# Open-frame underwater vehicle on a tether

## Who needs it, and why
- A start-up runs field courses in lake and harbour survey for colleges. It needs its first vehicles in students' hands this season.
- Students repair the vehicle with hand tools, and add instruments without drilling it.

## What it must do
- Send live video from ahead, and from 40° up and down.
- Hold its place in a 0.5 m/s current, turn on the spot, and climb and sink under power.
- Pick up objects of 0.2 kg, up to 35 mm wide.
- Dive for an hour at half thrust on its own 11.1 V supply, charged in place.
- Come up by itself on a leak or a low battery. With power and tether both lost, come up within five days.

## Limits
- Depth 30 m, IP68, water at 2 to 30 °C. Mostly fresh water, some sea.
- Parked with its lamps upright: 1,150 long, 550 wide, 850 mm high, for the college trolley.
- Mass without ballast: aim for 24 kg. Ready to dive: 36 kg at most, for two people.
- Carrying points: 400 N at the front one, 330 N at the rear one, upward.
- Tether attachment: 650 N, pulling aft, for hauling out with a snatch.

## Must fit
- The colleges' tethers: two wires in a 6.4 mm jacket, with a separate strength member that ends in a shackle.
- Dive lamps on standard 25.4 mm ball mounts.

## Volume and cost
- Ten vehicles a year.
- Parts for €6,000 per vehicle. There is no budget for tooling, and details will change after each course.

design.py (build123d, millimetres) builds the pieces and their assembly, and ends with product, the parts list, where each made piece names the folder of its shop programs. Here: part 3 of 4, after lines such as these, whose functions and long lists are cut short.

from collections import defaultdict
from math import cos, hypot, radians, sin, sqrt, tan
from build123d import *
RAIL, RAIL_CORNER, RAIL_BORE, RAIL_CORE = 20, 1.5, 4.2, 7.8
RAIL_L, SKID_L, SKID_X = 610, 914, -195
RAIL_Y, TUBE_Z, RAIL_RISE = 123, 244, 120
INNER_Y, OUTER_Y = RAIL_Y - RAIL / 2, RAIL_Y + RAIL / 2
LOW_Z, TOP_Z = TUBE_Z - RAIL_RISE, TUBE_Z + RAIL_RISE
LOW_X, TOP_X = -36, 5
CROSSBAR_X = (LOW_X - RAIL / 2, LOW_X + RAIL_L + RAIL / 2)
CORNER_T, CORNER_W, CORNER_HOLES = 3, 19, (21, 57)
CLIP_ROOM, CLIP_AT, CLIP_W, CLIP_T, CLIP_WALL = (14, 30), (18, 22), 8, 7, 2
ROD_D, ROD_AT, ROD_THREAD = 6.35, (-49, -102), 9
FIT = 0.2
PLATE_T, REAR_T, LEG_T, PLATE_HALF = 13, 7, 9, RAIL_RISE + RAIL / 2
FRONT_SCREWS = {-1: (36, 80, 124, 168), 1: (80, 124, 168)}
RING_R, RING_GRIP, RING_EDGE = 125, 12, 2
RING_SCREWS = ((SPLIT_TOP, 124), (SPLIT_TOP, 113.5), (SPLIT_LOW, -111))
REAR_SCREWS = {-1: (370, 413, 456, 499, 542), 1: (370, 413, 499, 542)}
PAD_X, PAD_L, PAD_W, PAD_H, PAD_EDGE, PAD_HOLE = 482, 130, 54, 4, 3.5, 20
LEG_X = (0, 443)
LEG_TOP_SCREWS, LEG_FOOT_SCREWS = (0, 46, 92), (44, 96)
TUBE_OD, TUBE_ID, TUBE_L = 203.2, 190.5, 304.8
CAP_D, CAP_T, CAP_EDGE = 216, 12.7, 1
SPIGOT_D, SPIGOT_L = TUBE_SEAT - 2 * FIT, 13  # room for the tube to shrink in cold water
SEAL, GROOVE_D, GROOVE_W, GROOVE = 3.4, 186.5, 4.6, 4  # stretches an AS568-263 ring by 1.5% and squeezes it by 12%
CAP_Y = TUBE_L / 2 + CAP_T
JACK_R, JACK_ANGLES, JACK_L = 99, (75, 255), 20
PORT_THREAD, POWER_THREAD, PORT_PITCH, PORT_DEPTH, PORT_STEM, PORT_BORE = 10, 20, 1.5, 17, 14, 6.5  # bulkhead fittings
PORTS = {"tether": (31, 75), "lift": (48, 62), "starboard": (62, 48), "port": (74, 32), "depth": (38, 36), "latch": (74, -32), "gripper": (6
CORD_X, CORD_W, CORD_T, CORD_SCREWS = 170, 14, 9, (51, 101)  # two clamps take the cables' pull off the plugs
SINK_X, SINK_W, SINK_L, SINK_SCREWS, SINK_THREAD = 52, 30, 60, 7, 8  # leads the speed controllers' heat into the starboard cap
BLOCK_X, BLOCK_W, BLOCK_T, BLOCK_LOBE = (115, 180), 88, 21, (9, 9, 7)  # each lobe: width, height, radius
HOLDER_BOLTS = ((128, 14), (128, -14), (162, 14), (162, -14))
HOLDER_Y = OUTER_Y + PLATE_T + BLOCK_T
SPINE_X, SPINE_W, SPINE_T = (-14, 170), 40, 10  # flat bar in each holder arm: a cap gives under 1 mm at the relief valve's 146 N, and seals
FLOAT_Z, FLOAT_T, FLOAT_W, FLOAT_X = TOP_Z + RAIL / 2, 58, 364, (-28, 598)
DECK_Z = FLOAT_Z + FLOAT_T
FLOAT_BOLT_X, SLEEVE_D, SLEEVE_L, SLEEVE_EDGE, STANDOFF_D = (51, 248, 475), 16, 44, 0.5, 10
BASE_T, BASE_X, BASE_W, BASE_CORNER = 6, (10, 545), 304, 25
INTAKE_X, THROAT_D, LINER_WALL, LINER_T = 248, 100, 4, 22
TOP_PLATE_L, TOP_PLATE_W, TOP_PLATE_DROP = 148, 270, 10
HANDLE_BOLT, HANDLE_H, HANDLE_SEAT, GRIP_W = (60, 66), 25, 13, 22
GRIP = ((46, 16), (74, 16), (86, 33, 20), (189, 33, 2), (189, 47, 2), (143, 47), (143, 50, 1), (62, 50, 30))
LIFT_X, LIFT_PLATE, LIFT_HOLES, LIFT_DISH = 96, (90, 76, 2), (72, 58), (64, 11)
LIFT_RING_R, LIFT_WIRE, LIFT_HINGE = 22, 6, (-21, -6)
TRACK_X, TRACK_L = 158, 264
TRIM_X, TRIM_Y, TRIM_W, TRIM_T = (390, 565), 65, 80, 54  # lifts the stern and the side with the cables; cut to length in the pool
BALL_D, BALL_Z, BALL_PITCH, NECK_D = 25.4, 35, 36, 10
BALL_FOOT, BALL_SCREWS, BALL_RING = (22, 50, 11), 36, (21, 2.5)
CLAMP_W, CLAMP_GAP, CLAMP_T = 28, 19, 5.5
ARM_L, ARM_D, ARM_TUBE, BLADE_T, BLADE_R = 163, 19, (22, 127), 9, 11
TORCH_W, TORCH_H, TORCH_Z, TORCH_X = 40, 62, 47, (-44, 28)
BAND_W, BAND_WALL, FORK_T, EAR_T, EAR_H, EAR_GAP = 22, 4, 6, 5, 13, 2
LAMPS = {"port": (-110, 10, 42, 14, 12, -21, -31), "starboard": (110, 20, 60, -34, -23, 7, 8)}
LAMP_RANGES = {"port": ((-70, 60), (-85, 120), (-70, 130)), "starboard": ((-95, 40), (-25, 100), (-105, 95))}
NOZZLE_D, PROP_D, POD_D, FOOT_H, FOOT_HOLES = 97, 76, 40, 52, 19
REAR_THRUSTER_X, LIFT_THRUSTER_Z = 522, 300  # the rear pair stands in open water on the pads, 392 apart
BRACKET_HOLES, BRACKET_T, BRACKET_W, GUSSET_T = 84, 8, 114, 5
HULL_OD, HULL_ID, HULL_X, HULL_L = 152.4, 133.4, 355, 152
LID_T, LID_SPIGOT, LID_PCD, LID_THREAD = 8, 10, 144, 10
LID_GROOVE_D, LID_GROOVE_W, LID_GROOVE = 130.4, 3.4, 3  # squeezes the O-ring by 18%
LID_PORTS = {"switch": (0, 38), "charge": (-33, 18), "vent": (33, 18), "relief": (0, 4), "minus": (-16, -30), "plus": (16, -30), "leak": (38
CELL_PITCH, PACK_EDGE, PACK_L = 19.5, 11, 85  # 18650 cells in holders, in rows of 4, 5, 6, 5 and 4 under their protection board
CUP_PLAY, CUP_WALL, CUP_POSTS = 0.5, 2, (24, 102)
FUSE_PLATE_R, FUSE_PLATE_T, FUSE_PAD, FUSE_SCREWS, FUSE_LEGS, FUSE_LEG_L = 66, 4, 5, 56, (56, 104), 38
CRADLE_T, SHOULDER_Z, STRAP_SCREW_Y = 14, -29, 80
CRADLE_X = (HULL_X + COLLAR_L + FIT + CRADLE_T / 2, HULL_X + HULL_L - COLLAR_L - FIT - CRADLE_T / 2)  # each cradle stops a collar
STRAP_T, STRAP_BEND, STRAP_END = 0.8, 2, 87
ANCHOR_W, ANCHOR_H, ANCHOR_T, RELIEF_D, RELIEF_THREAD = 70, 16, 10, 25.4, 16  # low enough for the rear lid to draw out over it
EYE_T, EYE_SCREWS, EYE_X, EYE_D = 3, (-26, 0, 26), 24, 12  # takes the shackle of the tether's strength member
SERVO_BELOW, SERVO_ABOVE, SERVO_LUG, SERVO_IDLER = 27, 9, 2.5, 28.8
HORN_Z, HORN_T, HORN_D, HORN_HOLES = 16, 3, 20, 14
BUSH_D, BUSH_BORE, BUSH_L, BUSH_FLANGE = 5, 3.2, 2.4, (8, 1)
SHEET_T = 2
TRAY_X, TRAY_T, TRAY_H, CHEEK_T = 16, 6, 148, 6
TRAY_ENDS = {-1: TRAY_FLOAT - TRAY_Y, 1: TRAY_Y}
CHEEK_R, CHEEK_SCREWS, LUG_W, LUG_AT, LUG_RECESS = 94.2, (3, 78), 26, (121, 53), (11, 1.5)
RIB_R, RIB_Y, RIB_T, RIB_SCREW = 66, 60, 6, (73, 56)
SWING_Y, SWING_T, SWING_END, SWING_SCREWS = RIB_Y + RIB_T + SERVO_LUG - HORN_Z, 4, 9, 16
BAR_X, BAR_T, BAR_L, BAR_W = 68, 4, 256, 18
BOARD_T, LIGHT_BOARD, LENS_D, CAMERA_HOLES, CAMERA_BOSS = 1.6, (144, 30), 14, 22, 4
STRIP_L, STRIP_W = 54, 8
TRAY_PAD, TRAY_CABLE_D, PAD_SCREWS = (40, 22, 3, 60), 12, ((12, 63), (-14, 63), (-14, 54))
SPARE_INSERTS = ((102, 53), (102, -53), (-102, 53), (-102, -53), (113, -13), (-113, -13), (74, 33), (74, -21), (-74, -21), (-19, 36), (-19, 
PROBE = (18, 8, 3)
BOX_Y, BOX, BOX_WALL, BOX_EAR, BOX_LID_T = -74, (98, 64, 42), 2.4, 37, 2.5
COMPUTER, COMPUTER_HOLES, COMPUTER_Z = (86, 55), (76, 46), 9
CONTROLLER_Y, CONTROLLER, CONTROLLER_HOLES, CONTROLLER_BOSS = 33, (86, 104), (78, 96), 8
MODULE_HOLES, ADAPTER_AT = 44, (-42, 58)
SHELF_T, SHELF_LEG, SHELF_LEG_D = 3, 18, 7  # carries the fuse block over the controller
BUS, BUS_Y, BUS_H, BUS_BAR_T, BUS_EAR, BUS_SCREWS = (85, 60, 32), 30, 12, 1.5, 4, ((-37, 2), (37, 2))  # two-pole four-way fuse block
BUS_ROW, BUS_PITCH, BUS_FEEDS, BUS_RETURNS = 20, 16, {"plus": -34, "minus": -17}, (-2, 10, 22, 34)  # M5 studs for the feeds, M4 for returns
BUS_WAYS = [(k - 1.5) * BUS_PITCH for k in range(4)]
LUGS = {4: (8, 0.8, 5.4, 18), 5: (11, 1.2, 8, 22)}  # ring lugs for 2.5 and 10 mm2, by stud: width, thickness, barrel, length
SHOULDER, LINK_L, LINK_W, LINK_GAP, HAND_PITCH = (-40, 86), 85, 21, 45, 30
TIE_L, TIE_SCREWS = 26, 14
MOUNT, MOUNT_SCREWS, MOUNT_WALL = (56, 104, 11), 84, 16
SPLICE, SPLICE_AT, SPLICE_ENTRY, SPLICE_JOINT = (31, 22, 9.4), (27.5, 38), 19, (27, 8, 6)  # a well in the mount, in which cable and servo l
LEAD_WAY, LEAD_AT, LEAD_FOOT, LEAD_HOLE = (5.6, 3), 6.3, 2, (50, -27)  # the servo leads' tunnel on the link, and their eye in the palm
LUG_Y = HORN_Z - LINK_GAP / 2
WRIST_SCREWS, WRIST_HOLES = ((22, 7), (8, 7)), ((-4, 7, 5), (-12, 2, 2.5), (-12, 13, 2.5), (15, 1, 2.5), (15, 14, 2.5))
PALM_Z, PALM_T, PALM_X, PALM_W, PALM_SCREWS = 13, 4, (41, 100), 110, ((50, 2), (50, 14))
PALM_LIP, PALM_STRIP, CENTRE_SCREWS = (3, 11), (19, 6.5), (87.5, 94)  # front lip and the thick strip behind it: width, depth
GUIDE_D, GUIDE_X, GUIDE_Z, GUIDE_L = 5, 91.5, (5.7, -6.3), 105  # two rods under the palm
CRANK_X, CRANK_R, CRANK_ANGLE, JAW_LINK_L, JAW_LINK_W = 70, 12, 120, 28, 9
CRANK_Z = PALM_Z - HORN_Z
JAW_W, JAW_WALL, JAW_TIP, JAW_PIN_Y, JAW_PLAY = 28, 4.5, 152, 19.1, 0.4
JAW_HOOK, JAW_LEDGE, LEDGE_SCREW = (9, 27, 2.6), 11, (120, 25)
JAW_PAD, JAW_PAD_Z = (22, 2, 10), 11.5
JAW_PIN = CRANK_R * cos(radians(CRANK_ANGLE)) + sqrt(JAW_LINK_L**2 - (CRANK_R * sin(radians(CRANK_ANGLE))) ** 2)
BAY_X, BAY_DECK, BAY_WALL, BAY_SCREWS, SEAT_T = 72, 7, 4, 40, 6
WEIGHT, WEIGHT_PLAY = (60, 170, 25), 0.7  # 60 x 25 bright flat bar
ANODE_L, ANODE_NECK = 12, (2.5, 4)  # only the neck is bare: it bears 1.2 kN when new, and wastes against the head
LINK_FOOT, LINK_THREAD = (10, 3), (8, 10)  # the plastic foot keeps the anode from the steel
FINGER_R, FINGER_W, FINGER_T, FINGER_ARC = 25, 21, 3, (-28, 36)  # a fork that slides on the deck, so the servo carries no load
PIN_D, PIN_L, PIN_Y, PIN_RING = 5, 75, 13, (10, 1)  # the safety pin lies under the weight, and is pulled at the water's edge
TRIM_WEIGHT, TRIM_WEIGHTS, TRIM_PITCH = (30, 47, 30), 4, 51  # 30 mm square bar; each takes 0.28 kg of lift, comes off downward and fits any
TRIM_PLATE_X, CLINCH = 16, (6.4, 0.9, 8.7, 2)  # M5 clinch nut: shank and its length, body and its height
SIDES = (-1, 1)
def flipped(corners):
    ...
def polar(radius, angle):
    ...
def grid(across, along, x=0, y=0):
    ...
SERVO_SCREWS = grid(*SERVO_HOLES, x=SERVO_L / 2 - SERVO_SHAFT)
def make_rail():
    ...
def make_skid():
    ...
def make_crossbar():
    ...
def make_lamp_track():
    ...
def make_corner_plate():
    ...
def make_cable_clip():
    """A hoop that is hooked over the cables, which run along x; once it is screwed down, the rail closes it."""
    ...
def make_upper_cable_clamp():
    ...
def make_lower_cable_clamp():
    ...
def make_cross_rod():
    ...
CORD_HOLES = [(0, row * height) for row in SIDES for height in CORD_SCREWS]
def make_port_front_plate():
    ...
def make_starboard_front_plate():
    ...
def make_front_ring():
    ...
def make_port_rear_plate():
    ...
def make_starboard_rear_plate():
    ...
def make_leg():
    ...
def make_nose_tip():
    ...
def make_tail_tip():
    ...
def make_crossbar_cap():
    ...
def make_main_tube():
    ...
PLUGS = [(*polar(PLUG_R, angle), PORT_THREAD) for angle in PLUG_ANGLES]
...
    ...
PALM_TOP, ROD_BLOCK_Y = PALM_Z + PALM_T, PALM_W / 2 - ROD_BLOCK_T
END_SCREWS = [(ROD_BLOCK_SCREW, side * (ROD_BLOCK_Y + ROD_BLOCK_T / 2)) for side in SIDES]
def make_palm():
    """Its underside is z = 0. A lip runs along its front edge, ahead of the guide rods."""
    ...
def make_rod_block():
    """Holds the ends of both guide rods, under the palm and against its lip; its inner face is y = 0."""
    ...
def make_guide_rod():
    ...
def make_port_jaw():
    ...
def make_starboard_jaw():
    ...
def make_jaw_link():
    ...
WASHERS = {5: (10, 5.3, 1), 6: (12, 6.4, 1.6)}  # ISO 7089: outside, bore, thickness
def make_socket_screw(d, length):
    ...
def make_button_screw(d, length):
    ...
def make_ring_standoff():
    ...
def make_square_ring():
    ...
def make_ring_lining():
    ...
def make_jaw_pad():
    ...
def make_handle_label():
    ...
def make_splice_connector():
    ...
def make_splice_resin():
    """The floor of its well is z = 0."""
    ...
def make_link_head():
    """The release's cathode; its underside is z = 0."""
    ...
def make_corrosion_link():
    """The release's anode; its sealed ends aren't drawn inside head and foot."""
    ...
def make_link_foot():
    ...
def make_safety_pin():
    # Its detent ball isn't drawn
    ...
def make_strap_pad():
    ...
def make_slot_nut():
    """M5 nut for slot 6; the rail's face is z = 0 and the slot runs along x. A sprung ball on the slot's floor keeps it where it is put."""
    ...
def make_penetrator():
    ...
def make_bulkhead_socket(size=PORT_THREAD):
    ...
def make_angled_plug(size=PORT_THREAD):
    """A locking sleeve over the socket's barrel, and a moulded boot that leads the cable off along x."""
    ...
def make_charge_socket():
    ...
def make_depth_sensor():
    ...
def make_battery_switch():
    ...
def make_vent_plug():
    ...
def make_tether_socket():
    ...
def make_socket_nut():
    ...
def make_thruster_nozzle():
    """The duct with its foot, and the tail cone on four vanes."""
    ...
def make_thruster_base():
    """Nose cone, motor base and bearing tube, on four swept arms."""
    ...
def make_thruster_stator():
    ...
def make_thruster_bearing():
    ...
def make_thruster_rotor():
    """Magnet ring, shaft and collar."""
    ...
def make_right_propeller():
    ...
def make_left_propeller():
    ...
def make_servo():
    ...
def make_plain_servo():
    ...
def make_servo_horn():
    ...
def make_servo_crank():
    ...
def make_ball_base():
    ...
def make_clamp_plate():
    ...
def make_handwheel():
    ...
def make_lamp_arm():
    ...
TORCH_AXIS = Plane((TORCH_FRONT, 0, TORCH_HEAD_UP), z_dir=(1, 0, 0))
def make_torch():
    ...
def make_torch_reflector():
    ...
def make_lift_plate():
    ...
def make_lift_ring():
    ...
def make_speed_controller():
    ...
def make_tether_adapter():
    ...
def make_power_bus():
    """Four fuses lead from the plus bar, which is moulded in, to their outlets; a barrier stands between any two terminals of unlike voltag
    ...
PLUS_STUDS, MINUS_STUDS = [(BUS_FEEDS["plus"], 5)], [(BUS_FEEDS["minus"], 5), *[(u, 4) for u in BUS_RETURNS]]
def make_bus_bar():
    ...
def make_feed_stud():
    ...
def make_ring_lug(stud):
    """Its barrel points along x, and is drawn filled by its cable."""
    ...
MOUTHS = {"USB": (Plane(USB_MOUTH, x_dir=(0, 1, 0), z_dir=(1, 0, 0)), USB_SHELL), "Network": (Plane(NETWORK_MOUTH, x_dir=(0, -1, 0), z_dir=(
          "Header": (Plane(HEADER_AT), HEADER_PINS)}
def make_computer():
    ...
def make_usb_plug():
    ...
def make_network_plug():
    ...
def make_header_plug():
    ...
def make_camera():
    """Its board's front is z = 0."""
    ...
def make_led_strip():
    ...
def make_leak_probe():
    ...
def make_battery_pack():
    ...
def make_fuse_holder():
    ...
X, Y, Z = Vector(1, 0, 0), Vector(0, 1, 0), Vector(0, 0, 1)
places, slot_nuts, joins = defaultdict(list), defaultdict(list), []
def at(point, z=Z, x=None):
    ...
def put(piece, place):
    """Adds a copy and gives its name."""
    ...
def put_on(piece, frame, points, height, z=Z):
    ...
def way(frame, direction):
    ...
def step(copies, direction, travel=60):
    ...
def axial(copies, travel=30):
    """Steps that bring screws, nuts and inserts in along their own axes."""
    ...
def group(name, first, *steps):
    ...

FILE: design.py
def inserts(piece, holder, frame, points, height, z=Z):
    names = put_on(piece, frame, points, height, z)
    joins.extend([name, holder, "press"] for name in names)  # knurled, and melted in with a hot iron
    return names


def rail_screw(rail, point, outward, grip, along=X, piece=None):
    """A screw through grip, and its nut in the rail's slot."""
    slot_nuts[rail].append(put("Slot nut", at(point, outward, along)))
    return put(piece or f"Screw M5x{grip + 5}", at(Vector(point) + outward * grip, outward))


def servo(frame, horn_turn=0, case="Servo", output="Servo horn"):
    return [put(case, frame), put(output, frame * Rot(0, 0, horn_turn))]


def cable_clips(rail, points, outward):
    clips = [put("Cable clip", at(point, outward, X)) for point in points]
    return [step(clips, outward, 35), *axial([rail_screw(rail, point, outward, CLIP_T) for point in points], 20)]


def pivot(frame):
    return put("Pivot bush", frame), put("Screw M3x8", frame * Pos(0, 0, BUSH_L + BUSH_FLANGE[1]))


def cable(d, colour, *corners):
    """A run from corner to corner, each bend rounded. A corner is a point on the frame, or (body, point)."""
    stops = [(c[0], Vector(c[1])) if isinstance(c, tuple) and len(c) == 2 else ("frame", Vector(c)) for c in corners]
    legs = [b[1] - a[1] for a, b in zip(stops, stops[1:])]
    through = [(*stops[0], legs[0])]
    room = [leg.length * (0.95 if k in (0, len(legs) - 1) else 0.49) for k, leg in enumerate(legs)]
    for k, ((body, point), before, after) in enumerate(zip(stops[1:], legs, legs[1:])):
        back = min(max(3.3 * d * tan(radians(before.get_angle(after) / 2)), d), *room[k : k + 2])
        through += [(body, point - before.normalized() * back, before), (body, point + after.normalized() * back, after)]
    through.append((*stops[-1], legs[-1]))
    return {"d": d, "finish": f"{colour} rubber", "through": [[body, [round(v, 2) for v in point], [round(v, 3) for v in leg.normalized()]] for body, point, leg in through]}


def wires(d, colours, *corners):
    """Single cores that run side by side."""
    runs = []
    for k, colour in enumerate(colours):
        shift = Vector(1, 1, 1) * 0.72 * d * (k - (len(colours) - 1) / 2)
        runs.append(cable(d, colour, *[(c[0], Vector(c[1]) + shift) if isinstance(c, tuple) and len(c) == 2 else Vector(c) + shift for c in corners]))
    return runs


def thruster(frame, kind, propeller_name):
    """The parts that stand still, those that turn, and the screws of its foot."""
    fixed = [*[put(f"{kind} {part}", frame) for part in ("nozzle", "base", "stator")], *[put(f"{kind} bearing", frame * Pos(0, 0, z)) for z in (-29, -12)]]
    screws = [put("Screw M3x12", frame * at((FOOT_H + REAR_T, y, z), X)) for y, z in grid(FOOT_HOLES, FOOT_HOLES)]
    return fixed, [put(f"{kind} rotor", frame), put(propeller_name, frame)], screws


if __name__ == "__main__":
    order, bodies, joints = [], {"frame": []}, []

    def joint(name, kind, on, copies, point, axis, **more):
        bodies[name] = copies
        joints.append({"name": name, "type": kind, "on": on, "moves": name, "at": list(point), "axis": [round(v, 5) for v in axis], **more})

    # Rails
    skids = {s: put("Skid", at((SKID_X, s * RAIL_Y, RAIL / 2), X, Y)) for s in SIDES}
    low_rails = {s: put("Rail", at((LOW_X, s * RAIL_Y, LOW_Z), X, Y)) for s in SIDES}
    top_rails = {s: put("Rail", at((TOP_X, s * RAIL_Y, TOP_Z), X, Y)) for s in SIDES}
    crossbars = [put("Crossbar", at((x, -OUTER_Y, LOW_Z), Y, X)) for x in CROSSBAR_X]
    track = put("Lamp track", at((TRACK_X, -TRACK_L / 2, DECK_Z - RAIL / 2), Y, X))
    under, over = LOW_Z - RAIL / 2, LOW_Z + RAIL / 2

    corner_plates, corner_screws = [], []
    for x, bar, inward in zip(CROSSBAR_X, crossbars, (1, -1)):
        for s in SIDES:
            corner_plates.append(put("Corner plate", at((x, s * RAIL_Y, under - CORNER_T), Z, X * inward if inward * s < 0 else Y * -s)))
            corner_screws += [rail_screw(bar, (x, s * (RAIL_Y - d), under), -Z, CORNER_T, Y) for d in CORNER_HOLES]
            corner_screws += [rail_screw(low_rails[s], (x + inward * d, s * RAIL_Y, under), -Z, CORNER_T) for d in CORNER_HOLES]
    upper_plates = []  # the rear crossbar takes the tether's pull, and has plates above as well
    for s in SIDES:
        upper_plates.append(put("Corner plate", at((CROSSBAR_X[1], s * RAIL_Y, over), Z, -X if s > 0 else Y)))
        corner_screws += [rail_screw(crossbars[1], (CROSSBAR_X[1], s * (RAIL_Y - d), over), Z, CORNER_T, Y) for d in CORNER_HOLES]
        corner_screws += [rail_screw(low_rails[s], (CROSSBAR_X[1] - d, s * RAIL_Y, over), Z, CORNER_T) for d in CORNER_HOLES]
    bar_caps = [put("Crossbar cap", at((CROSSBAR_X[1], s * OUTER_Y, LOW_Z), Z, Y * s)) for s in SIDES]
    joins += [[cap, crossbars[1], "glue"] for cap in bar_caps]
    order += [{"put": ["@" + low_rails[-1]]}, step("@" + crossbars[0], -X), step("@" + low_rails[1], Y), step("@" + crossbars[1], X), step(corner_plates, -Z), step(upper_plates, Z), *axial(corner_screws),
              step(bar_caps[0], -Y), step(bar_caps[1], Y),
              *cable_clips(low_rails[1], [(x, RAIL_Y, under) for x in (45, 140)], -Z), *cable_clips(low_rails[1], [(x, INNER_Y, LOW_Z) for x in (240, 340)], -Y),
              *cable_clips(low_rails[1], [(x, RAIL_Y, over) for x in (290, 440)], Z)]

    # Gripper
    mount_at = Pos(CROSSBAR_X[0], 0, under)
    mount = put("Gripper mount", mount_at)
    shoulder_at = at((SHOULDER[0], LUG_Y, SHOULDER[1]), -Y, X)
    shoulder = servo(shoulder_at)
    shoulder_screws = put_on("Tapping screw 9.5", shoulder_at, SERVO_SCREWS, SERVO_LUG)
    hand = Pos(SHOULDER[0] - LINK_L, 0, SHOULDER[1]) * Rot(0, 0, 180) * Rot(0, HAND_PITCH, 0)
    wrist_at = hand * at((0, -LUG_Y, 0), Y, X)
    wrist = servo(wrist_at, -HAND_PITCH)
    wrist_screws = put_on("Tapping screw 6.5", wrist_at, SERVO_SCREWS, SERVO_LUG)
    link_x = SHOULDER[0] - LINK_L / 2
    drive_at, idle_at = (at((link_x, s * (LINK_GAP + SHEET_T) / 2, SHOULDER[1]), Y * s, X) for s in SIDES)
    drive_bar, idle_bar, link_block = put("Drive bar", drive_at), put("Idle bar", idle_at), put("Link block", at((link_x, 0, SHOULDER[1]), Y, X))
    horn_screws = put_on("Screw M3x6", drive_at, [(end * LINK_L / 2 + s * HORN_HOLES / 2, 0) for end in SIDES for s in SIDES], SHEET_T / 2)
    lead_clip_at = idle_at * Pos(0, 0, SHEET_T / 2)
    splice_at = mount_at * Pos(*SPLICE_AT, SPLICE[2] - MOUNT[2])
    lead_clip, splice, resin = put("Lead clip", lead_clip_at), put("Splice connector", splice_at), put("Splice resin", splice_at)
    joins += [[resin, mount, "glue"], [resin, splice, "glue"]]
    block_screws = [put("Tapping screw 13", frame * Pos(s * TIE_SCREWS / 2, 0, grip)) for frame, grip in ((drive_at, SHEET_T / 2), (lead_clip_at, LEAD_FOOT)) for s in SIDES]
    idlers = [pivot(frame * at((0, 0, -SERVO_IDLER), -Z)) for frame in (shoulder_at, wrist_at)]
    wrist_bracket, palm = put("Wrist bracket", hand), put("Palm", hand * Pos(0, 0, PALM_Z))
    palm_screws = put_on("Screw M3x12", hand, flipped(PALM_SCREWS), PALM_TOP + SHEET_T) + put_on("Screw M3x8", hand, flipped(WRIST_SCREWS), PALM_TOP + SHEET_T)
    palm_nuts = put_on("Lock nut M3", hand, flipped(PALM_SCREWS), PALM_Z, -Z) + put_on("Lock nut M3", hand, flipped(WRIST_SCREWS), PALM_TOP, -Z)
    jaw_servo_at = hand * at((CRANK_X, 0, CRANK_Z + HORN_Z), -Z, -Y)
    jaw_servo = servo(jaw_servo_at, CRANK_ANGLE, "Jaw servo", "Jaw crank")
    jaw_servo_screws = put_on("Screw M3x16", jaw_servo_at, SERVO_SCREWS, -PALM_T - 3, -Z)
    jaw_servo_nuts = put_on("Lock nut M3", jaw_servo_at, SERVO_SCREWS, SERVO_LUG)
    guide_rods = [put("Guide rod", hand * at((GUIDE_X, 0, z), Y)) for z in GUIDE_Z]
    rod_blocks = [put("Rod block", hand * at((0, s * ROD_BLOCK_Y, sum(GUIDE_Z) / 2), Z * s, X)) for s in SIDES]
    guide_screws = put_on("Tapping screw 13", hand, END_SCREWS, PALM_TOP) + put_on("Tapping screw 6.5", hand, [(x, 0) for x in CENTRE_SCREWS], PALM_TOP)
    hand_up, hand_across = way(hand, Z), way(hand, Y)
    joint("shoulder", "hinge", "frame", [shoulder[1], wrist[1], drive_bar, idle_bar, link_block, lead_clip, *horn_screws, *block_screws], shoulder_at.position, Y, range=[-105, 0])
    joint("wrist", "hinge", "shoulder", [wrist[0], wrist_bracket, palm, jaw_servo[0], *wrist_screws, *palm_screws, *palm_nuts, *jaw_servo_screws, *jaw_servo_nuts, *guide_rods, *rod_blocks, *guide_screws, *idlers[1]],
          wrist_at.position, Y, range=[-60, 120])
    joint("jaws", "hinge", "wrist", [jaw_servo[1]], jaw_servo_at.position, hand_up, range=[-7, 105])
    loops, jaw_steps, jaw_link_steps = [], [], []
    for s, name in ((1, "port"), (-1, "starboard")):
        reach, rise = polar(s * CRANK_R, CRANK_ANGLE)
        crank_pin, jaw_pin = Vector(CRANK_X + rise, reach, CRANK_Z), Vector(CRANK_X, s * JAW_PIN, CRANK_Z)
        finger_at = hand * Pos(0, s * (JAW_PIN - JAW_PIN_Y), 0)
        finger, pad = put(f"{name.title()} jaw", finger_at), put("Jaw pad", finger_at * Pos(JAW_TIP - JAW_PAD[0] / 2, s * JAW_PAD[1] / 2, JAW_PAD_Z))
        ledge_screw = put("Tapping screw 6.5", finger_at * Pos(LEDGE_SCREW[0], s * LEDGE_SCREW[1], JAW_LEDGE))
        joins.append([pad, finger, "glue"])
        jaw_insert = inserts("Insert M3", finger, hand, [(CRANK_X, s * JAW_PIN)], CRANK_Z, -Z)
        link = put("Jaw link", hand * at((crank_pin + jaw_pin) / 2 - Z * FIT, Z, jaw_pin - crank_pin))
        pins = [pivot(hand * at(pin, -Z)) for pin in (crank_pin, jaw_pin)]
        bodies["jaws"] += pins[0]
        joint(f"{name} link", "hinge", "jaws", [link], (hand * Pos(crank_pin)).position, hand_up)
        joint(f"{name} jaw", "slide", "wrist", [finger, pad, ledge_screw, *jaw_insert, *pins[1]], (hand * Pos(jaw_pin)).position, hand_across * s)
        loops.append({"between": [f"{name} link", f"{name} jaw"], "at": list((hand * Pos(jaw_pin)).position), "axis": list(hand_up)})
        order.append(group(finger, finger, *axial([*jaw_insert, ledge_screw]), step(pad, hand_across * -s, 20)))
        jaw_steps.append(step("@" + finger, hand_across * s, 70))
        jaw_link_steps += [step(link, -hand_up), *axial([p[0] for p in pins]), *axial([p[1] for p in pins])]
    order += [group("hand", palm, step(jaw_servo, -hand_up), *axial(jaw_servo_screws), *axial(jaw_servo_nuts), *jaw_steps, step(guide_rods, hand_across, 120),
                    step(rod_blocks[0], -hand_across, 20), step(rod_blocks[1], hand_across, 20), *axial(guide_screws), *jaw_link_steps, step(wrist_bracket, hand_up),
                    *axial(palm_screws), *axial(palm_nuts), step(wrist, -Y), *axial(wrist_screws)),
              group("gripper", mount, step(shoulder, -Z), *axial(shoulder_screws), step(drive_bar, -Y), step("@hand", Y, 120), *axial(horn_screws), step(link_block, Y), step(idle_bar, Y),
                    step(lead_clip, Y, 20), *axial(block_screws), *axial([p[0] for p in idlers]), *axial([p[1] for p in idlers]), step(splice, -Z, 12), {"put": [resin], "in_place": "poured"}),
              step("@gripper", -Z), *axial([rail_screw(crossbars[0], (CROSSBAR_X[0], s * MOUNT_SCREWS / 2, under), -Z, MOUNT[2], Y) for s in SIDES])]

    # Legs, skids and their tips
    for s in SIDES:
        legs = [put("Leg", at((x, s * (INNER_Y - LEG_T / 2), 0), -Y, X)) for x in LEG_X]
        tips = [put("Nose tip", at((SKID_X, s * RAIL_Y, RAIL / 2), Z, -X)), put("Tail tip", at((SKID_X + SKID_L, s * RAIL_Y, RAIL / 2), Z, X))]
        joins += [[tip, skids[s], "glue"] for tip in tips]
        order += [step(legs, Y * -s, 20), *axial([rail_screw(low_rails[s], (x + u, s * INNER_Y, LOW_Z), Y * -s, LEG_T) for x in LEG_X for u in LEG_TOP_SCREWS]),
                  step("@" + skids[s], Y * s), *axial([rail_screw(skids[s], (x + u, s * INNER_Y, RAIL / 2), Y * -s, LEG_T) for x in LEG_X for u in LEG_FOOT_SCREWS]),
                  step(tips[0], -X), step(tips[1], X)]

    # Trim weights and drop weight
    trim_at, trim_bottom = Pos(TRIM_PLATE_X, 0, over), -TRIM_WEIGHT[2]
    trim_plate, trim_nuts = put("Trim plate", trim_at), put_on("Clinch nut M5", trim_at, TRIM_HOLES, CORNER_T)
    joins += [[nut, trim_plate, "press"] for nut in trim_nuts]
    order += [group(trim_plate, trim_plate, *axial(trim_nuts)), step("@" + trim_plate, Z), *axial([rail_screw(low_rails[s], (TRIM_PLATE_X, s * RAIL_Y, over), Z, CORNER_T) for s in SIDES])]
    trim_steps = [step(put_on("Trim weight", trim_at, TRIM_HOLES, trim_bottom), -Z, 40), *axial(put_on("Screw M5x35", trim_at, TRIM_HOLES, trim_bottom, -Z), 40)]
    bay_at = Pos(BAY_X, 0, over)
    bay, weight = put("Ballast bay", bay_at), put("Drop weight", bay_at * Pos(0, 0, WEIGHT_TOP))
    release = [put(piece, bay_at * Pos(0, 0, z)) for piece, z in (("Link foot", WEIGHT_TOP), ("Corrosion link", WEIGHT_TOP + LINK_FOOT[1] + ANODE_L / 2), ("Link head", BAY_DECK + FINGER_T))]
    pin_at = bay_at * at((WEIGHT[0] / 2 + WEIGHT_PLAY + BAY_WALL, *PIN_AT), X, Y)
    safety_pin = put("Safety pin", pin_at)
    latch_at = bay_at * at((FINGER_R, 0, LATCH_Z), -Z, Y)
    latch, latch_finger = servo(latch_at, 0, "Latch servo", "Latch horn"), put("Latch finger", bay_at * at((FINGER_R, 0, BAY_DECK), Z, -X))
    finger_screws = put_on("Screw M3x6", latch_at, [(s * HORN_HOLES / 2, 0) for s in SIDES], HORN_Z + FINGER_T)
    joint("latch", "hinge", "frame", [latch[1], latch_finger, *finger_screws], latch_at.position, Z, range=[0, 90], after={"safety pin": PIN_L - BAY_WALL})
    joint("safety pin", "slide", "frame", [safety_pin], pin_at.position, X, range=[0, PIN_L - BAY_WALL], comes_out=True)
    joint("drop weight", "slide", "frame", [weight, *release], bay_at.position, -Z, range=[0, 100], comes_out=True)
    # On the bench the release is run into the weight by its head, finger-tight; later ones are screwed in first, and go up with the weight while the latch is open
    order += [group("ballast", bay, step(release, -Z), {**step(latch_finger, -Y), "turn": {"at": list(latch_at.position), "axis": [0, 0, 1], "angle": 50}},
                    step(latch, Z), *axial(put_on("Tapping screw 9.5", latch_at, SERVO_SCREWS, 0, -Z)), *axial(finger_screws), step(weight, -Z), *axial([safety_pin], 90)),
              step("@ballast", Z, 90), *axial([rail_screw(low_rails[1 if y > 0 else -1], (BAY_X + x, y, over), Z, BAY_DECK) for x, y in BAY_BOLTS])]

    # Battery hull on its cradles
    front_lid_at, rear_lid_at = at((HULL_X, 0, TUBE_Z), -X, Y), at((HULL_X + HULL_L, 0, TUBE_Z), X, Y)
    barrel = put("Hull barrel", at((HULL_X + HULL_L / 2, 0, TUBE_Z), X, Y))
    lids = [put("Front lid", front_lid_at), put("Rear lid", rear_lid_at)]
    lid_rings = [put("Lid ring", frame * Pos(0, 0, -LID_GROOVE - LID_GROOVE_W / 2)) for frame in (front_lid_at, rear_lid_at)]
    fuse_at = rear_lid_at * Pos(0, 0, -LID_SPIGOT - FUSE_LEG_L)
    pack_at = fuse_at * Pos(0, 0, -FUSE_PLATE_T - PACK_L)
    lid_pieces = {"switch": "Battery switch", "charge": "Charge socket", "relief": "Relief valve", "vent": "Vent plug"}
    lid_fittings = [put(lid_pieces.get(name, "Penetrator"), rear_lid_at * Pos(x, y, LID_T)) for name, (x, y) in LID_PORTS.items()]
    fuse_plate, battery_probe = put("Fuse plate", fuse_at * Pos(0, 0, -FUSE_PLATE_T)), put("Leak probe", fuse_at * Pos(0, 1 + PROBE[1] / 2 - FUSE_PLATE_R, 0))
    joins.append([battery_probe, fuse_plate, "glue"])
    order += [group("battery", put("Battery cup", pack_at * Pos(0, 0, -CUP_WALL)), step(put("Battery pack", pack_at), X, 100), step(fuse_plate, X),
                    *axial(put_on("Tapping screw 13", fuse_at, grid(*CUP_POSTS), 0)), step([put("Fuse holder", fuse_at * Pos(0, 0, FUSE_PAD)), battery_probe], X),
                    *axial(put_on("Tapping screw 9.5", fuse_at, [(s * FUSE_SCREWS / 2, 0) for s in SIDES], FUSE_PAD + 2))),
              group("rear lid", lids[1], step(lid_rings[1], -X), *axial(lid_fittings), step("@battery", -X), *axial(put_on("Screw M4x50", fuse_at, grid(*FUSE_LEGS), -FUSE_PLATE_T, -Z), 150)),
              group("front lid", lids[0], step(lid_rings[0], X)),
              group("battery hull", barrel, step("@front lid", -X), step("@rear lid", X, 160), *axial([n for frame in (front_lid_at, rear_lid_at) for n in put_on("Screw M4x16", frame, LID_SCREWS, LID_T)]))]
    straps, strap_screws = [], []
    for x in CRADLE_X:
        cradle, feet = put("Hull cradle", at((x, 0, TUBE_Z), X, Y)), [(x, s * STRAP_SCREW_Y) for s in SIDES]
        order += [group(cradle, cradle, *axial(inserts("Insert M4", cradle, Pos(), feet, TUBE_Z + SHOULDER_Z))), step("@" + cradle, Z),
                  *axial([rail_screw(low_rails[s], (x, s * RAIL_Y, over), Z, PLATE_T) for s in SIDES])]
        strap, pad = put("Hull strap", Pos(x, 0, TUBE_Z)), put("Strap pad", Pos(x, 0, TUBE_Z))
        joins.append([pad, strap, "glue"])
        straps += [group(strap, strap, step(pad, -Z, 110)), step("@" + strap, Z, 120)]
        strap_screws += put_on("Screw M4x8", Pos(), feet, TUBE_Z + SHOULDER_Z + STRAP_T)
    order += [step("@battery hull", Z, 120), *straps, *axial(strap_screws)]

    # Tether socket and eye
    anchor_at = Pos(CROSSBAR_X[1], 0, over)
    order += [group("anchor", put("Tether anchor", anchor_at), *axial([put("Tether socket", anchor_at * at((RAIL / 2, 0, ANCHOR_H), X))]),
                    *axial([put("Socket nut", anchor_at * at((RAIL / 2 - ANCHOR_T, 0, ANCHOR_H), -X))])),
              step("@anchor", Z), *axial([rail_screw(crossbars[1], (CROSSBAR_X[1], s * (ANCHOR_W / 2 - 8), over), Z, PLATE_T, Y) for s in SIDES]),
              step(put("Tether eye", Pos(CROSSBAR_X[1], 0, under - EYE_T)), -Z), *axial([rail_screw(crossbars[1], (CROSSBAR_X[1], y, under), -Z, EYE_T, Y) for y in EYE_SCREWS])]

    # Side plates, rear thrusters and top rails
    thrusters, ring_steps, holder_steps = {}, [], []
    cord_at = at((CORD_X, OUTER_Y + PLATE_T, TUBE_Z), Y, -X)
    order.append(group("clipped rail", "@" + top_rails[1], *cable_clips(top_rails[1], [(x, RAIL_Y, TOP_Z - RAIL / 2) for x in (330, 400)], -Z)))
    for s, name, blades in ((-1, "port", "Right propeller"), (1, "starboard", "Left propeller")):
        plate_at = at((0, s * OUTER_Y, TUBE_Z), -Y, X)
        front, rear = put(f"{name.title()} front plate", plate_at), put(f"{name.title()} rear plate", plate_at)
        ring_at = at((0, s * (OUTER_Y + PLATE_T / 2), TUBE_Z), -Y, X)
        plate_inserts = [inserts("Insert M4", front, ring_at, [p], 0, -X)[0] for p in RING_SCREWS]
        thruster_at = at((REAR_THRUSTER_X, s * (OUTER_Y + REAR_T + PAD_H + FOOT_H), TUBE_Z), X, Y * -s)
        fixed, turning, foot_screws = thrusters[name] = thruster(thruster_at, "Thruster", blades)
        joint(f"{name} thruster", "hinge", "frame", turning, thruster_at.position, X)
        rows = {row: [rail_screw(rails[s], (x, s * OUTER_Y, TUBE_Z + row * RAIL_RISE), Y * s, grip, piece=piece)
                      for piece, grip, screws in (("Front plate screw", PLATE_T, FRONT_SCREWS), ("Rear plate screw", REAR_T, REAR_SCREWS)) for x in screws[row]]
                for row, rails in ((-1, low_rails), (1, top_rails))}
        if s > 0:
            plate_inserts += inserts("Insert M4", front, cord_at, CORD_HOLES, 0)
            order.append(step([put("Tie rod", at((x, 0, TUBE_Z + z), Y, X)) for x, z in HOLDER_BOLTS], Y, 20))
        order += [group(front, front, *axial(plate_inserts)), group(rear, rear, step(fixed + turning, Y * s), *axial(foot_screws)),
                  step("@" + front, Y * s), step("@" + rear, Y * s, 130), *axial(rows[-1]), step("@" + (top_rails[s] if s < 0 else "clipped rail"), Z), *axial(rows[1])]
        adapter, lining = put("Adapter ring", at((0, s * OUTER_Y, TUBE_Z), Y * s)), put("Ring lining", at((0, s * (OUTER_Y + ADAPTER_L / 2), TUBE_Z), Y * s))
        joins.append([lining, adapter, "glue"])
        order.append(group(adapter, adapter, step(lining, Y * s, 30)))
        ring_steps += [step("@" + adapter, Y * s), step(put("Front ring", ring_at), -X, 140), *axial(put_on("Screw M4x20", ring_at * Pos(-RING_GRIP, 0, 0), RING_SCREWS, 0, -X), 80)]
        holder_at = at((0, s * HOLDER_Y, TUBE_Z), Y * s, X)
        holder, spine = put("Holder arm", holder_at), put("Holder spine", holder_at)
        joins.append([spine, holder, "glue"])
        holder_steps += [group(holder, holder, step(spine, Y * -s)), step(put("Holder block", holder_at * Pos(0, 0, -BLOCK_T)), Y * s), step("@" + holder, Y * s),
                         *axial(put_on("Screw M5x50", holder_at, HOLDER_BOLTS, SPINE_T), 70), *axial([put("Holder screw", at((0, s * (CAP_Y + 20), TUBE_Z), Y * s))])]
    holder_steps += [step([put("Upper cable clamp", cord_at), put("Lower cable clamp", cord_at)], Y), *axial(put_on("Screw M4x16", cord_at, CORD_HOLES, CORD_T))]
    rod_z = TUBE_Z + ROD_AT[1]
    order += [step(put("Cross rod", at((ROD_AT[0], 0, rod_z), Y)), -X), *axial([put("Screw M3x16", at((ROD_AT[0], s * (OUTER_Y + PLATE_T - 4), rod_z), Y * s)) for s in SIDES])]

    # Tray, built on the starboard cap
    cap_at = {s: at((0, s * TUBE_L / 2, TUBE_Z), Y * s, X) for s in SIDES}
    caps = {-1: put("Port cap", cap_at[-1]), 1: put("Starboard cap", cap_at[1])}
    cap_steps = {s: [step(put("Square ring", cap_at[s] * Pos(0, 0, -GROOVE - GROOVE_W / 2)), Y * -s), *axial(put_on("Jacking screw", cap_at[s], [polar(JACK_R, a) for a in JACK_ANGLES], JACK_L + 0.5))] for s in SIDES}
    connectors = {"power": "Power", "gripper": "Gripper", "latch": "Latch", "tether": "Two-pin"}
    cap_fittings = [put(piece, cap_at[1] * Pos(x, -z, CAP_T)) for name, (x, z) in PORTS.items()
                    for piece in (["Depth sensor"] if name == "depth" else [f"{connectors.get(name, 'Three-pin')} {half}" for half in ("socket", "plug")])]
    tray_at = at((TRAY_X, 0, TUBE_Z), X, Y)
    tray = put("Tray", tray_at)
    tray_inserts = inserts("Insert M3", tray, tray_at, [*LUG_HOLES, *RIB_HOLES, *SPARE_INSERTS], 0, -Z) + inserts("Insert M3", tray, tray_at, BOX_HOLES + MODULE_SCREWS, TRAY_T)
    tray_inserts += inserts("Insert M3", tray, tray_at, CONTROLLER_SCREWS, TRAY_T + CONTROLLER_BOSS)
    board_top = TRAY_T + CONTROLLER_BOSS + BOARD_T
    shelf_top = board_top + SHELF_LEG + SHELF_T
    bus_at = tray_at * Pos(BUS_Y, 0, shelf_top)
    fuse_block = [put("Power bus", bus_at), *[put(piece, bus_at * Pos(0, -BUS_ROW, BUS_H)) for piece in ("Bus bar", "Feed stud")]]
    studs = {u: (bus_at * Pos(u, -BUS_ROW, BUS_H + BUS_BAR_T) * Rot(0, 0, -90), d) for u, d in PLUS_STUDS + MINUS_STUDS}
    studs |= {u: (bus_at * Pos(u, BUS_ROW, BUS_H + BUS_BAR_T) * Rot(0, 0, 90), 4) for u in BUS_WAYS}
    lugs, lug_nuts = [put(f"Ring lug M{d}", frame) for frame, d in studs.values()], [put(f"Lock nut M{d}", frame * Pos(0, 0, LUGS[d][1])) for frame, d in studs.values()]
    order.append(group("fuse shelf", put("Fuse shelf", tray_at * Pos(CONTROLLER_Y, 0, shelf_top)), step(fuse_block, X), *axial(put_on("Screw M3x12", bus_at, BUS_SCREWS, BUS_EAR)),
                       *axial(put_on("Lock nut M3", bus_at, BUS_SCREWS, -SHELF_T, -Z))))
    sink_at = cap_at[1] * Pos(SINK_X, 0, -SPIGOT_L)
    sink_steps = [part for seat in (sink_at * plane.location for plane in SINK_SEATS.values())
                  for part in (step(put("Speed controller", seat), way(seat, Z), 30), *axial(put_on("Screw M3x8", seat, MODULE_EARS, 2)))]
    box_at = tray_at * Pos(BOX_Y, 0, TRAY_T)
    computer_at = box_at * Pos(0, 0, COMPUTER_Z)
    computer, leads = put("Computer", computer_at), [put(f"{name} plug", computer_at * mouth.location) for name, (mouth, _) in MOUTHS.items()]
    joins += [[lead, computer, "press"] for lead in leads]

    electrics = [*axial(put_on("Pad screw", tray_at, PAD_HOLES, 1 - TRAY_PAD[2], -Z)), step(put("Tether adapter", tray_at * Pos(*ADAPTER_AT, TRAY_T)), X), *axial(put_on("Screw M3x6", tray_at, MODULE_SCREWS, TRAY_T + 2)),
                 step(put("Computer box", box_at), X), step(computer, X), *axial(put_on("Tapping screw 9.5", computer_at, grid(*COMPUTER_HOLES), BOARD_T), 50), *axial(leads, 20),
                 step(put("Controller board", tray_at * Pos(CONTROLLER_Y, 0, TRAY_T + CONTROLLER_BOSS)), X), step("@fuse shelf", X), *axial(put_on("Screw M3x30", tray_at, CONTROLLER_SCREWS, shelf_top), 40),
                 *axial(lugs, 20), *axial(lug_nuts, 20),
                 step(put("Box lid", box_at * Pos(0, 0, BOX[2])), X), *axial(put_on("Screw M3x50", tray_at, BOX_HOLES, TRAY_T + BOX[2] + BOX_LID_T), 60)]
    rib_at = {s: at((0, s * (RIB_Y + RIB_T), TUBE_Z), Y * s, X) for s in SIDES}
    servo_rib, pivot_rib = put("Servo rib", rib_at[1]), put("Pivot rib", rib_at[-1])
    tilt_at = at((0, SWING_Y + HORN_Z, TUBE_Z), -Y, -Z)
    tilt = servo(tilt_at, 0, "Tilt servo", "Tilt horn")
    drive_arm, idle_arm = put("Drive arm", at((0, SWING_Y, TUBE_Z), -Y, X)), put("Idle arm", at((0, -PIVOT_Y, TUBE_Z), Y, X))
    arm_screws = put_on("Screw M3x8", tilt_at, [(s * HORN_HOLES / 2, 0) for s in SIDES], HORN_Z + SWING_T)
    tilt_bush, tilt_pin = pivot(at((0, -RIB_Y, TUBE_Z), Y))
    bar_at = at((-BAR_X, 0, TUBE_Z), -X, -Y)
    bar, light_board, camera = put("Light bar", bar_at), put("Light board", bar_at * Pos(0, 0, BAR_T)), put("Camera", bar_at * Pos(0, 0, -CAMERA_BOSS))
    strips = [put("LED strip", bar_at * Pos(x, y, BAR_T)) for x, y in grid(LIGHT_BOARD[0] + STRIP_L + 1, STRIP_W + 0.4)]
    joins += [[strip, bar, "glue"] for strip in strips]
    camera_screws = put_on("Camera screw", bar_at, CAMERA_SCREWS, -CAMERA_BOSS - BOARD_T, -Z)
    bar_screws = put_on("Tapping screw 13", bar_at, BAR_SCREWS, BAR_T + BOARD_T)
    joint("camera tilt", "hinge", "frame", [tilt[1], drive_arm, idle_arm, bar, light_board, camera, *strips, *arm_screws, *camera_screws, *bar_screws], (0, 0, TUBE_Z), Y, range=[-45, 45])
    cheek_at = {s: at((0, TRAY_ENDS[s] + s * CHEEK_T, TUBE_Z), Y * -s, X) for s in SIDES}
    cheeks = {s: put("Tray cheek", cheek_at[s]) for s in SIDES}
    probes = {s: put("Leak probe", at((PROBE[0] / 2 - 6, TRAY_ENDS[s], TUBE_Z - CHEEK_R + 1 + PROBE[1] / 2), Y * -s, X)) for s in SIDES}  # in the bilge, beside each seal
    joins += [[probes[s], cheeks[s], "glue"] for s in SIDES]
    order += [group("tilt drive", servo_rib, step(tilt, Y), *axial(put_on("Tapping screw 9.5", tilt_at, SERVO_SCREWS, 0, -Z)), step(drive_arm, -Y), *axial(arm_screws)),
              group("tilt pivot", pivot_rib, *axial(inserts("Insert M3", pivot_rib, rib_at[-1], [(0, 0)], -RIB_T, -Z)), step(idle_arm, Y), *axial([tilt_bush]), *axial([tilt_pin])),
              group("light bar", bar, step(strips, -X), step(camera, X), *axial(camera_screws)),
              group("tray", tray, *axial(tray_inserts), *electrics, step("@tilt drive", -X), step("@tilt pivot", -X), *axial(put_on("Screw M3x12", tray_at, RIB_HOLES, -6, -Z))),
              group("heat sink", put("Heat sink", sink_at), *sink_steps), *[group(cheeks[s], cheeks[s], step(probes[s], Y * -s, 20)) for s in SIDES],
              group("electronics", caps[1], *cap_steps[1], *axial(cap_fittings), step("@" + cheeks[1], -Y), *axial(put_on("Screw M4x16", cheek_at[1], CHEEK_HOLES, CHEEK_T)),
                    step("@heat sink", -Y), *axial(put_on("Screw M4x70", sink_at, SINK_HOLES, -SINK_L, -Z), 80),
                    step("@tray", -Y), step("@" + cheeks[-1], -Y), *axial(put_on("Screw M3x12", tray_at, LUG_HOLES, LUG_RECESS[1] - 6, -Z)), step("@light bar", -X), step(light_board, -X), *axial(bar_screws)),
              group("port cap", caps[-1], *cap_steps[-1], *axial([put(piece, cap_at[-1] * Pos(x, y, CAP_T)) for piece, (x, y, _) in zip(("Vent plug", "Relief valve"), PLUGS)])),
              step(put("Main tube", at((0, 0, TUBE_Z), Y)), -Y, 330), *ring_steps, step("@electronics", Y, 320), step("@port cap", -Y), *holder_steps]

    # Float, with the vertical thruster under it
    float_at, intake_at, lift_at = Pos(0, 0, FLOAT_Z), Pos(INTAKE_X, 0, DECK_Z), Pos(LIFT_X, 0, DECK_Z)
    top_at, bracket_at = Pos(INTAKE_X, 0, FLOAT_Z), Pos(INTAKE_X, 0, FLOAT_Z - TOP_PLATE_DROP)
    float_body, base, top_plate, liner = put("Float", float_at), put("Float base", float_at), put("Top plate", top_at), put("Intake liner", intake_at)
    sleeves, standoffs = put_on("Bolt sleeve", float_at, FLOAT_BOLTS, BASE_T), put_on("Ring standoff", float_at, LIFT_BOLTS, BASE_T)
    trim_block = put("Trim block", Pos(sum(TRIM_X) / 2, TRIM_Y, FLOAT_Z - TRIM_T / 2))
    joins += [[trim_block, base, "glue"], *[[name, float_body, "glue"] for name in (base, top_plate, liner, track, *sleeves, *standoffs)]]
    lift_plate, lift_ring = put("Lift plate", lift_at), put("Lift ring", lift_at * Pos(LIFT_HINGE[0] + LIFT_RING_R, 0, LIFT_HINGE[1]))
    handle, handle_label = put("Handle", intake_at), put("Handle label", intake_at * Pos((GRIP[4][0] + GRIP[5][0]) / 2, 0, GRIP[5][1]))
    joins.append([handle_label, handle, "glue"])
    joint("lift ring", "hinge", "frame", [lift_ring], (LIFT_X + LIFT_HINGE[0], 0, DECK_Z + LIFT_HINGE[1]), -Y, range=[0, 100], holds_by="hand")
    lift_thruster_at = at((INTAKE_X, 0, LIFT_THRUSTER_Z), -Z, -X)
    fixed, turning, foot_screws = thrusters["lift"] = thruster(lift_thruster_at, "Lift", "Lift propeller")
    joint("lift thruster", "hinge", "frame", turning, lift_thruster_at.position, Z)
    bracket_holes = grid(BRACKET_HOLES, BRACKET_HOLES)
    order += [group("top plate", top_plate, *axial(inserts("Insert M4", top_plate, bracket_at, bracket_holes, 0, -Z))),
              group("float", float_body, step("@top plate", -Z), step(base, -Z), step(trim_block, -Z), step(liner, Z, 80), step(sleeves + standoffs, Z, 80), step("@" + track, Z), step([lift_plate, lift_ring], Z),
                    *axial(put_on("Screw M5x12", Pos(), LIFT_BOLTS, DECK_Z)), *axial(put_on("Screw M5x16", float_at, LIFT_BOLTS, 0, -Z)),
                    step(handle, Z), step(handle_label, Z, 20), *axial(put_on("Washer M5", intake_at, HANDLE_BOLTS, HANDLE_SEAT)), *axial(put_on("Screw M5x80", intake_at, HANDLE_BOLTS, HANDLE_SEAT + WASHERS[5][2]), 110),
                    *axial(put_on("Washer M5", top_at, HANDLE_BOLTS, 0, -Z)), *axial(put_on("Lock nut M5", top_at, HANDLE_BOLTS, -WASHERS[5][2], -Z)),
                    step(put("Thruster bracket", bracket_at), -Z), *axial(put_on("Screw M4x16", bracket_at, bracket_holes, -BRACKET_T, -Z)), step(fixed + turning, -Z, 130), *axial(foot_screws)),
              step("@float", Z, 140),
              *axial([rail_screw(top_rails[1 if y > 0 else -1], (x, y, FLOAT_Z), Z, BASE_T + SLEEVE_L) for x, y in FLOAT_BOLTS], 80)]

    # Lamps
    for name, (y, turn, lean, across, aft, twist, pitch) in LAMPS.items():
        foot = put("Ball base", Pos(TRACK_X, y, DECK_Z))
        foot_screws = [rail_screw(track, (TRACK_X, y + s * BALL_SCREWS / 2, DECK_Z), Z, BALL_FOOT[2], Y) for s in SIDES]
        ball = Pos(TRACK_X, y, DECK_Z + BALL_Z) * Rot(0, 0, turn) * Rot(lean, 0, 0) * Rot(0, 0, 180 if y > 0 else 0)
        clamp_at, elbow = ball * Pos(0, 0, BALL_PITCH / 2), (ball * Pos(0, 0, BALL_PITCH)).position
        arm_at = Pos(elbow) * Rot(across, 0, 0) * Rot(0, aft, 0) * Rot(0, 0, twist)
        head = arm_at * Pos(0, 0, ARM_L) * Rot(0, pitch, 0)
        plates = [put("Clamp plate", clamp_at), put("Clamp plate", clamp_at * Rot(0, 0, 180))]
        clamp_bolt, wheel = put("Clamp bolt", clamp_at * at((CLAMP_GAP / 2 + CLAMP_T, 0, 0), X)), put("Handwheel", clamp_at * at((-CLAMP_GAP / 2 - CLAMP_T, 0, 0), -X))
        ball_rings = [put("Ball ring", frame) for frame in (Pos(ball.position), arm_at)]
        arm, bracket = put("Lamp arm", arm_at), put("Torch bracket", head)
        torch = [put("Torch", head * Pos(0, 0, TORCH_Z)), put("Torch reflector", head * Pos(0, 0, TORCH_Z) * TORCH_AXIS.location)]
        fork, ears = BLADE_T / 2 + FORK_T, EAR_GAP / 2 + EAR_T
        pinch = [put("Screw M4x20", head * at((0, ears, PINCH_Z), Y)), put("Lock nut M4", head * at((0, -ears, PINCH_Z), -Y))]
        washers = [put("Washer M6", head * at((0, s * fork, 0), Y * s)) for s in SIDES]
        hinge = [put("Head bolt", head * at((0, fork + WASHERS[6][2], 0), Y)), put("Wing nut", head * at((0, -fork - WASHERS[6][2], 0), -Y, X))]
        joins += [[torch[0], bracket, "clamp"], [*plates, "clamp"]]
        bolt_way = way(clamp_at, X)
        swing, (base_range, arm_range, head_range) = bolt_way * (-1 if y > 0 else 1), LAMP_RANGES[name]
        # Both are ball joints: with the handwheel slack they also swivel all round their necks. Only their main swing is listed in full
        joint(f"{name} lamp base", "hinge", "frame", [*plates, clamp_bolt, wheel], ball.position, swing, range=base_range, holds_by=[plates[0], foot])
        joint(f"{name} lamp arm", "ball", f"{name} lamp base", [arm, ball_rings[1]], elbow, swing, range={"tilt": [-3, 3], "lean": [-3, 3], "turn": arm_range}, holds_by=[plates[0], arm])
        joint(f"{name} lamp head", "hinge", f"{name} lamp arm", [bracket, *torch, *pinch, *washers, *hinge], head.position, way(head, Y), range=head_range, holds_by=[bracket, arm])
        order += [group(bracket, bracket, step(torch, way(head, -X), 70), *axial(pinch[:1]), *axial(pinch[1:])),
                  group(arm, arm, step(ball_rings[1], way(arm_at, -Z), 20)), step(foot, Z), step(ball_rings[0], Z, 20), *axial(foot_screws),
                  step(plates[0], bolt_way), step("@" + arm, -bolt_way), step(plates[1], -bolt_way), *axial([clamp_bolt], 70), *axial([wheel]),
                  step("@" + bracket, way(arm_at, Z)), *axial(washers), *axial(hinge[:1], 45), *axial(hinge[1:])]

    order += trim_steps  # last, at the pool

    lengths = {"Skid": SKID_L, "Rail": RAIL_L, "Crossbar": 2 * OUTER_Y, "Lamp track": TRACK_L}
    order = [group(rail, rail, step(nuts, X if rail[:4] in ("Skid", "Rail") else Y, lengths[rail.rsplit("-", 1)[0]] + RAIL)) for rail, nuts in slot_nuts.items()] + order

    def copies(piece, shape):
        return [place * shape for place in places[piece]]

    assembly = Compound(children=[
        *copies("Skid", make_skid()),  # Skid
        *copies("Rail", make_rail()),  # Rail
        *copies("Crossbar", make_crossbar()),  # Crossbar
        *copies("Lamp track", make_lamp_track()),  # Lamp track
        *copies("Corner plate", make_corner_plate()),  # Corner plate
        *copies("Cable clip", make_cable_clip()),  # Cable clip
        *copies("Upper cable clamp", make_upper_cable_clamp()),  # Upper cable clamp
        *copies("Lower cable clamp", make_lower_cable_clamp()),  # Lower cable clamp
        *copies("Cross rod", make_cross_rod()),  # Cross rod
        *copies("Port front plate", make_port_front_plate()),  # Port front plate
        *copies("Starboard front plate", make_starboard_front_plate()),  # Starboard front plate
        *copies("Front ring", make_front_ring()),  # Front ring
        *copies("Port rear plate", make_port_rear_plate()),  # Port rear plate
        *copies("Starboard rear plate", make_starboard_rear_plate()),  # Starboard rear plate
        *copies("Leg", make_leg()),  # Leg
        *copies("Nose tip", make_nose_tip()),  # Nose tip
        *copies("Tail tip", make_tail_tip()),  # Tail tip
        *copies("Crossbar cap", make_crossbar_cap()),  # Crossbar cap
        *copies("Main tube", make_main_tube()),  # Main tube
        *copies("Port cap", make_port_cap()),  # Port cap
        *copies("Starboard cap", make_starboard_cap()),  # Starboard cap
        *copies("Heat sink", make_heat_sink()),  # Heat sink
        *copies("Adapter ring", make_adapter_ring()),  # Adapter ring
        *copies("Holder block", make_holder_block()),  # Holder block
        *copies("Holder arm", make_holder_arm()),  # Holder arm
        *copies("Holder spine", make_holder_spine()),  # Holder spine
        *copies("Tie rod", make_tie_rod()),  # Tie rod
        *copies("Float", make_float()),  # Float
        *copies("Float base", make_float_base()),  # Float base
        *copies("Trim block", make_trim_block()),  # Trim block
        *copies("Top plate", make_top_plate()),  # Top plate
        *copies("Intake liner", make_intake_liner()),  # Intake liner
        *copies("Handle", make_handle()),  # Handle
        *copies("Bolt sleeve", make_bolt_sleeve()),  # Bolt sleeve
        *copies("Torch bracket", make_torch_bracket()),  # Torch bracket
        *copies("Thruster bracket", make_thruster_bracket()),  # Thruster bracket
        *copies("Hull barrel", make_hull_barrel()),  # Hull barrel
        *copies("Front lid", make_front_lid()),  # Front lid
        *copies("Rear lid", make_rear_lid()),  # Rear lid
        *copies("Battery cup", make_battery_cup()),  # Battery cup
        *copies("Fuse plate", make_fuse_plate()),  # Fuse plate
        *copies("Hull cradle", make_hull_cradle()),  # Hull cradle
        *copies("Hull strap", make_hull_strap()),  # Hull strap
        *copies("Tether anchor", make_tether_anchor()),  # Tether anchor
        *copies("Tether eye", make_tether_eye()),  # Tether eye
        *copies("Ballast bay", make_ballast_bay()),  # Ballast bay
        *copies("Latch finger", make_latch_finger()),  # Latch finger
        *copies("Drop weight", make_drop_weight()),  # Drop weight
        *copies("Trim weight", make_trim_weight()),  # Trim weight
        *copies("Trim plate", make_trim_plate()),  # Trim plate
        *copies("Tray", make_tray()),  # Tray
        *copies("Tray cheek", make_tray_cheek()),  # Tray cheek
        *copies("Servo rib", make_servo_rib()),  # Servo rib
        *copies("Pivot rib", make_pivot_rib()),  # Pivot rib
        *copies("Drive arm", make_drive_arm()),  # Drive arm
        *copies("Idle arm", make_idle_arm()),  # Idle arm
        *copies("Light bar", make_light_bar()),  # Light bar
        *copies("Light board", make_light_board()),  # Light board
        *copies("Controller board", make_controller_board()),  # Controller board
        *copies("Fuse shelf", make_fuse_shelf()),  # Fuse shelf
        *copies("Computer box", make_computer_box()),  # Computer box
        *copies("Box lid", make_box_lid()),  # Box lid
        *copies("Gripper mount", make_gripper_mount()),  # Gripper mount
        *copies("Drive bar", make_drive_bar()),  # Drive bar
        *copies("Idle bar", make_idle_bar()),  # Idle bar
        *copies("Link block", make_link_block()),  # Link block
        *copies("Lead clip", make_lead_clip()),  # Lead clip
        *copies("Pivot bush", make_pivot_bush()),  # Pivot bush
        *copies("Wrist bracket", make_wrist_bracket()),  # Wrist bracket
        *copies("Palm", make_palm()),  # Palm
        *copies("Rod block", make_rod_block()),  # Rod block
        *copies("Guide rod", make_guide_rod()),  # Guide rod
        *copies("Port jaw", make_port_jaw()),  # Port jaw
        *copies("Starboard jaw", make_starboard_jaw()),  # Starboard jaw
        *copies("Jaw link", make_jaw_link()),  # Jaw link
        *copies("Thruster nozzle", make_thruster_nozzle()),  # Thruster nozzle
        *copies("Thruster base", make_thruster_base()),  # Thruster base
        *copies("Thruster stator", make_thruster_stator()),  # Thruster stator
        *copies("Thruster bearing", make_thruster_bearing()),  # Thruster bearing
        *copies("Thruster rotor", make_thruster_rotor()),  # Thruster rotor
        *copies("Right propeller", make_right_propeller()),  # Right propeller
        *copies("Left propeller", make_left_propeller()),  # Left propeller
        *copies("Lift nozzle", make_thruster_nozzle()),  # Lift nozzle
        *copies("Lift base", make_thruster_base()),  # Lift base
        *copies("Lift stator", make_thruster_stator()),  # Lift stator
        *copies("Lift bearing", make_thruster_bearing()),  # Lift bearing
        *copies("Lift rotor", make_thruster_rotor()),  # Lift rotor
        *copies("Lift propeller", make_right_propeller()),  # Lift propeller
        *copies("Tilt servo", make_plain_servo()),  # Tilt servo

        *copies("Tilt horn", make_servo_horn()),  # Tilt horn
        *copies("Servo", make_servo()),  # Servo
        *copies("Servo horn", make_servo_horn()),  # Servo horn
        *copies("Jaw servo", make_plain_servo()),  # Jaw servo
        *copies("Jaw crank", make_servo_crank()),  # Jaw crank
        *copies("Latch servo", make_plain_servo()),  # Latch servo
        *copies("Latch horn", make_servo_horn()),  # Latch horn
        *copies("Splice connector", make_splice_connector()),  # Splice connector
        *copies("Splice resin", make_splice_resin()),  # Splice resin
        *copies("Ring standoff", make_ring_standoff()),  # Ring standoff
        *copies("Ball base", make_ball_base()),  # Ball base
        *copies("Clamp plate", make_clamp_plate()),  # Clamp plate
        *copies("Handwheel", make_handwheel()),  # Handwheel
        *copies("Lamp arm", make_lamp_arm()),  # Lamp arm
        *copies("Torch", make_torch()),  # Torch
        *copies("Torch reflector", make_torch_reflector()),  # Torch reflector
        *copies("Lift plate", make_lift_plate()),  # Lift plate
        *copies("Lift ring", make_lift_ring()),  # Lift ring
        *copies("Square ring", make_square_ring()),  # Square ring
        *copies("Strap pad", make_strap_pad()),  # Strap pad
        *copies("Ring lining", make_ring_lining()),  # Ring lining
        *copies("Jaw pad", make_jaw_pad()),  # Jaw pad
        *copies("Handle label", make_handle_label()),  # Handle label
        *copies("Safety pin", make_safety_pin()),  # Safety pin
        *copies("Corrosion link", make_corrosion_link()),  # Corrosion link
        *copies("Link head", make_link_head()),  # Link head
        *copies("Link foot", make_link_foot()),  # Link foot
        *copies("Penetrator", make_penetrator()),  # Penetrator
        *copies("Power socket", make_bulkhead_socket(POWER_THREAD)),  # Power socket
        *copies("Power plug", make_angled_plug(POWER_THREAD)),  # Power plug
        *copies("Two-pin socket", make_bulkhead_socket()),  # Two-pin socket
        *copies("Two-pin plug", make_angled_plug()),  # Two-pin plug
        *copies("Three-pin socket", make_bulkhead_socket()),  # Three-pin socket
        *copies("Three-pin plug", make_angled_plug()),  # Three-pin plug
        *copies("Gripper socket", make_bulkhead_socket()),  # Gripper socket
        *copies("Gripper plug", make_angled_plug()),  # Gripper plug
        *copies("Latch socket", make_bulkhead_socket()),  # Latch socket
        *copies("Latch plug", make_angled_plug()),  # Latch plug
        *copies("Charge socket", make_charge_socket()),  # Charge socket
        *copies("Relief valve", make_vent_plug()),  # Relief valve
        *copies("Depth sensor", make_depth_sensor()),  # Depth sensor
        *copies("Battery switch", make_battery_switch()),  # Battery switch
        *copies("Vent plug", make_vent_plug()),  # Vent plug
        *copies("Tether socket", make_tether_socket()),  # Tether socket
        *copies("Socket nut", make_socket_nut()),  # Socket nut
        *copies("Slot nut", make_slot_nut()),  # Slot nut
        *copies("Speed controller", make_speed_controller()),  # Speed controller
        *copies("Tether adapter", make_tether_adapter()),  # Tether adapter
        *copies("Power bus", make_power_bus()),  # Power bus
        *copies("Bus bar", make_bus_bar()),  # Bus bar
        *copies("Feed stud", make_feed_stud()),  # Feed stud
        *copies("Ring lug M4", make_ring_lug(4)),  # Ring lug M4
        *copies("Ring lug M5", make_ring_lug(5)),  # Ring lug M5
        *copies("Computer", make_computer()),  # Computer
        *copies("USB plug", make_usb_plug()),  # USB plug
        *copies("Network plug", make_network_plug()),  # Network plug
        *copies("Header plug", make_header_plug()),  # Header plug
        *copies("Camera", make_camera()),  # Camera
        *copies("LED strip", make_led_strip()),  # LED strip
        *copies("Leak probe", make_leak_probe()),  # Leak probe
        *copies("Battery pack", make_battery_pack()),  # Battery pack
        *copies("Fuse holder", make_fuse_holder()),  # Fuse holder
        *copies("Screw M5x8", make_button_screw(5, 8)),  # Screw M5x8
        *copies("Screw M5x12", make_button_screw(5, 12)),  # Screw M5x12
        *copies("Screw M5x14", make_button_screw(5, 14)),  # Screw M5x14
        *copies("Screw M5x16", make_button_screw(5, 16)),  # Screw M5x16
        *copies("Screw M5x18", make_button_screw(5, 18)),  # Screw M5x18
        *copies("Front plate screw", make_socket_screw(5, 18)),  # Front plate screw
        *copies("Rear plate screw", make_socket_screw(5, 12)),  # Rear plate screw
        *copies("Screw M5x35", make_button_screw(5, 35)),  # Screw M5x35
        *copies("Screw M5x50", make_button_screw(5, 50)),  # Screw M5x50
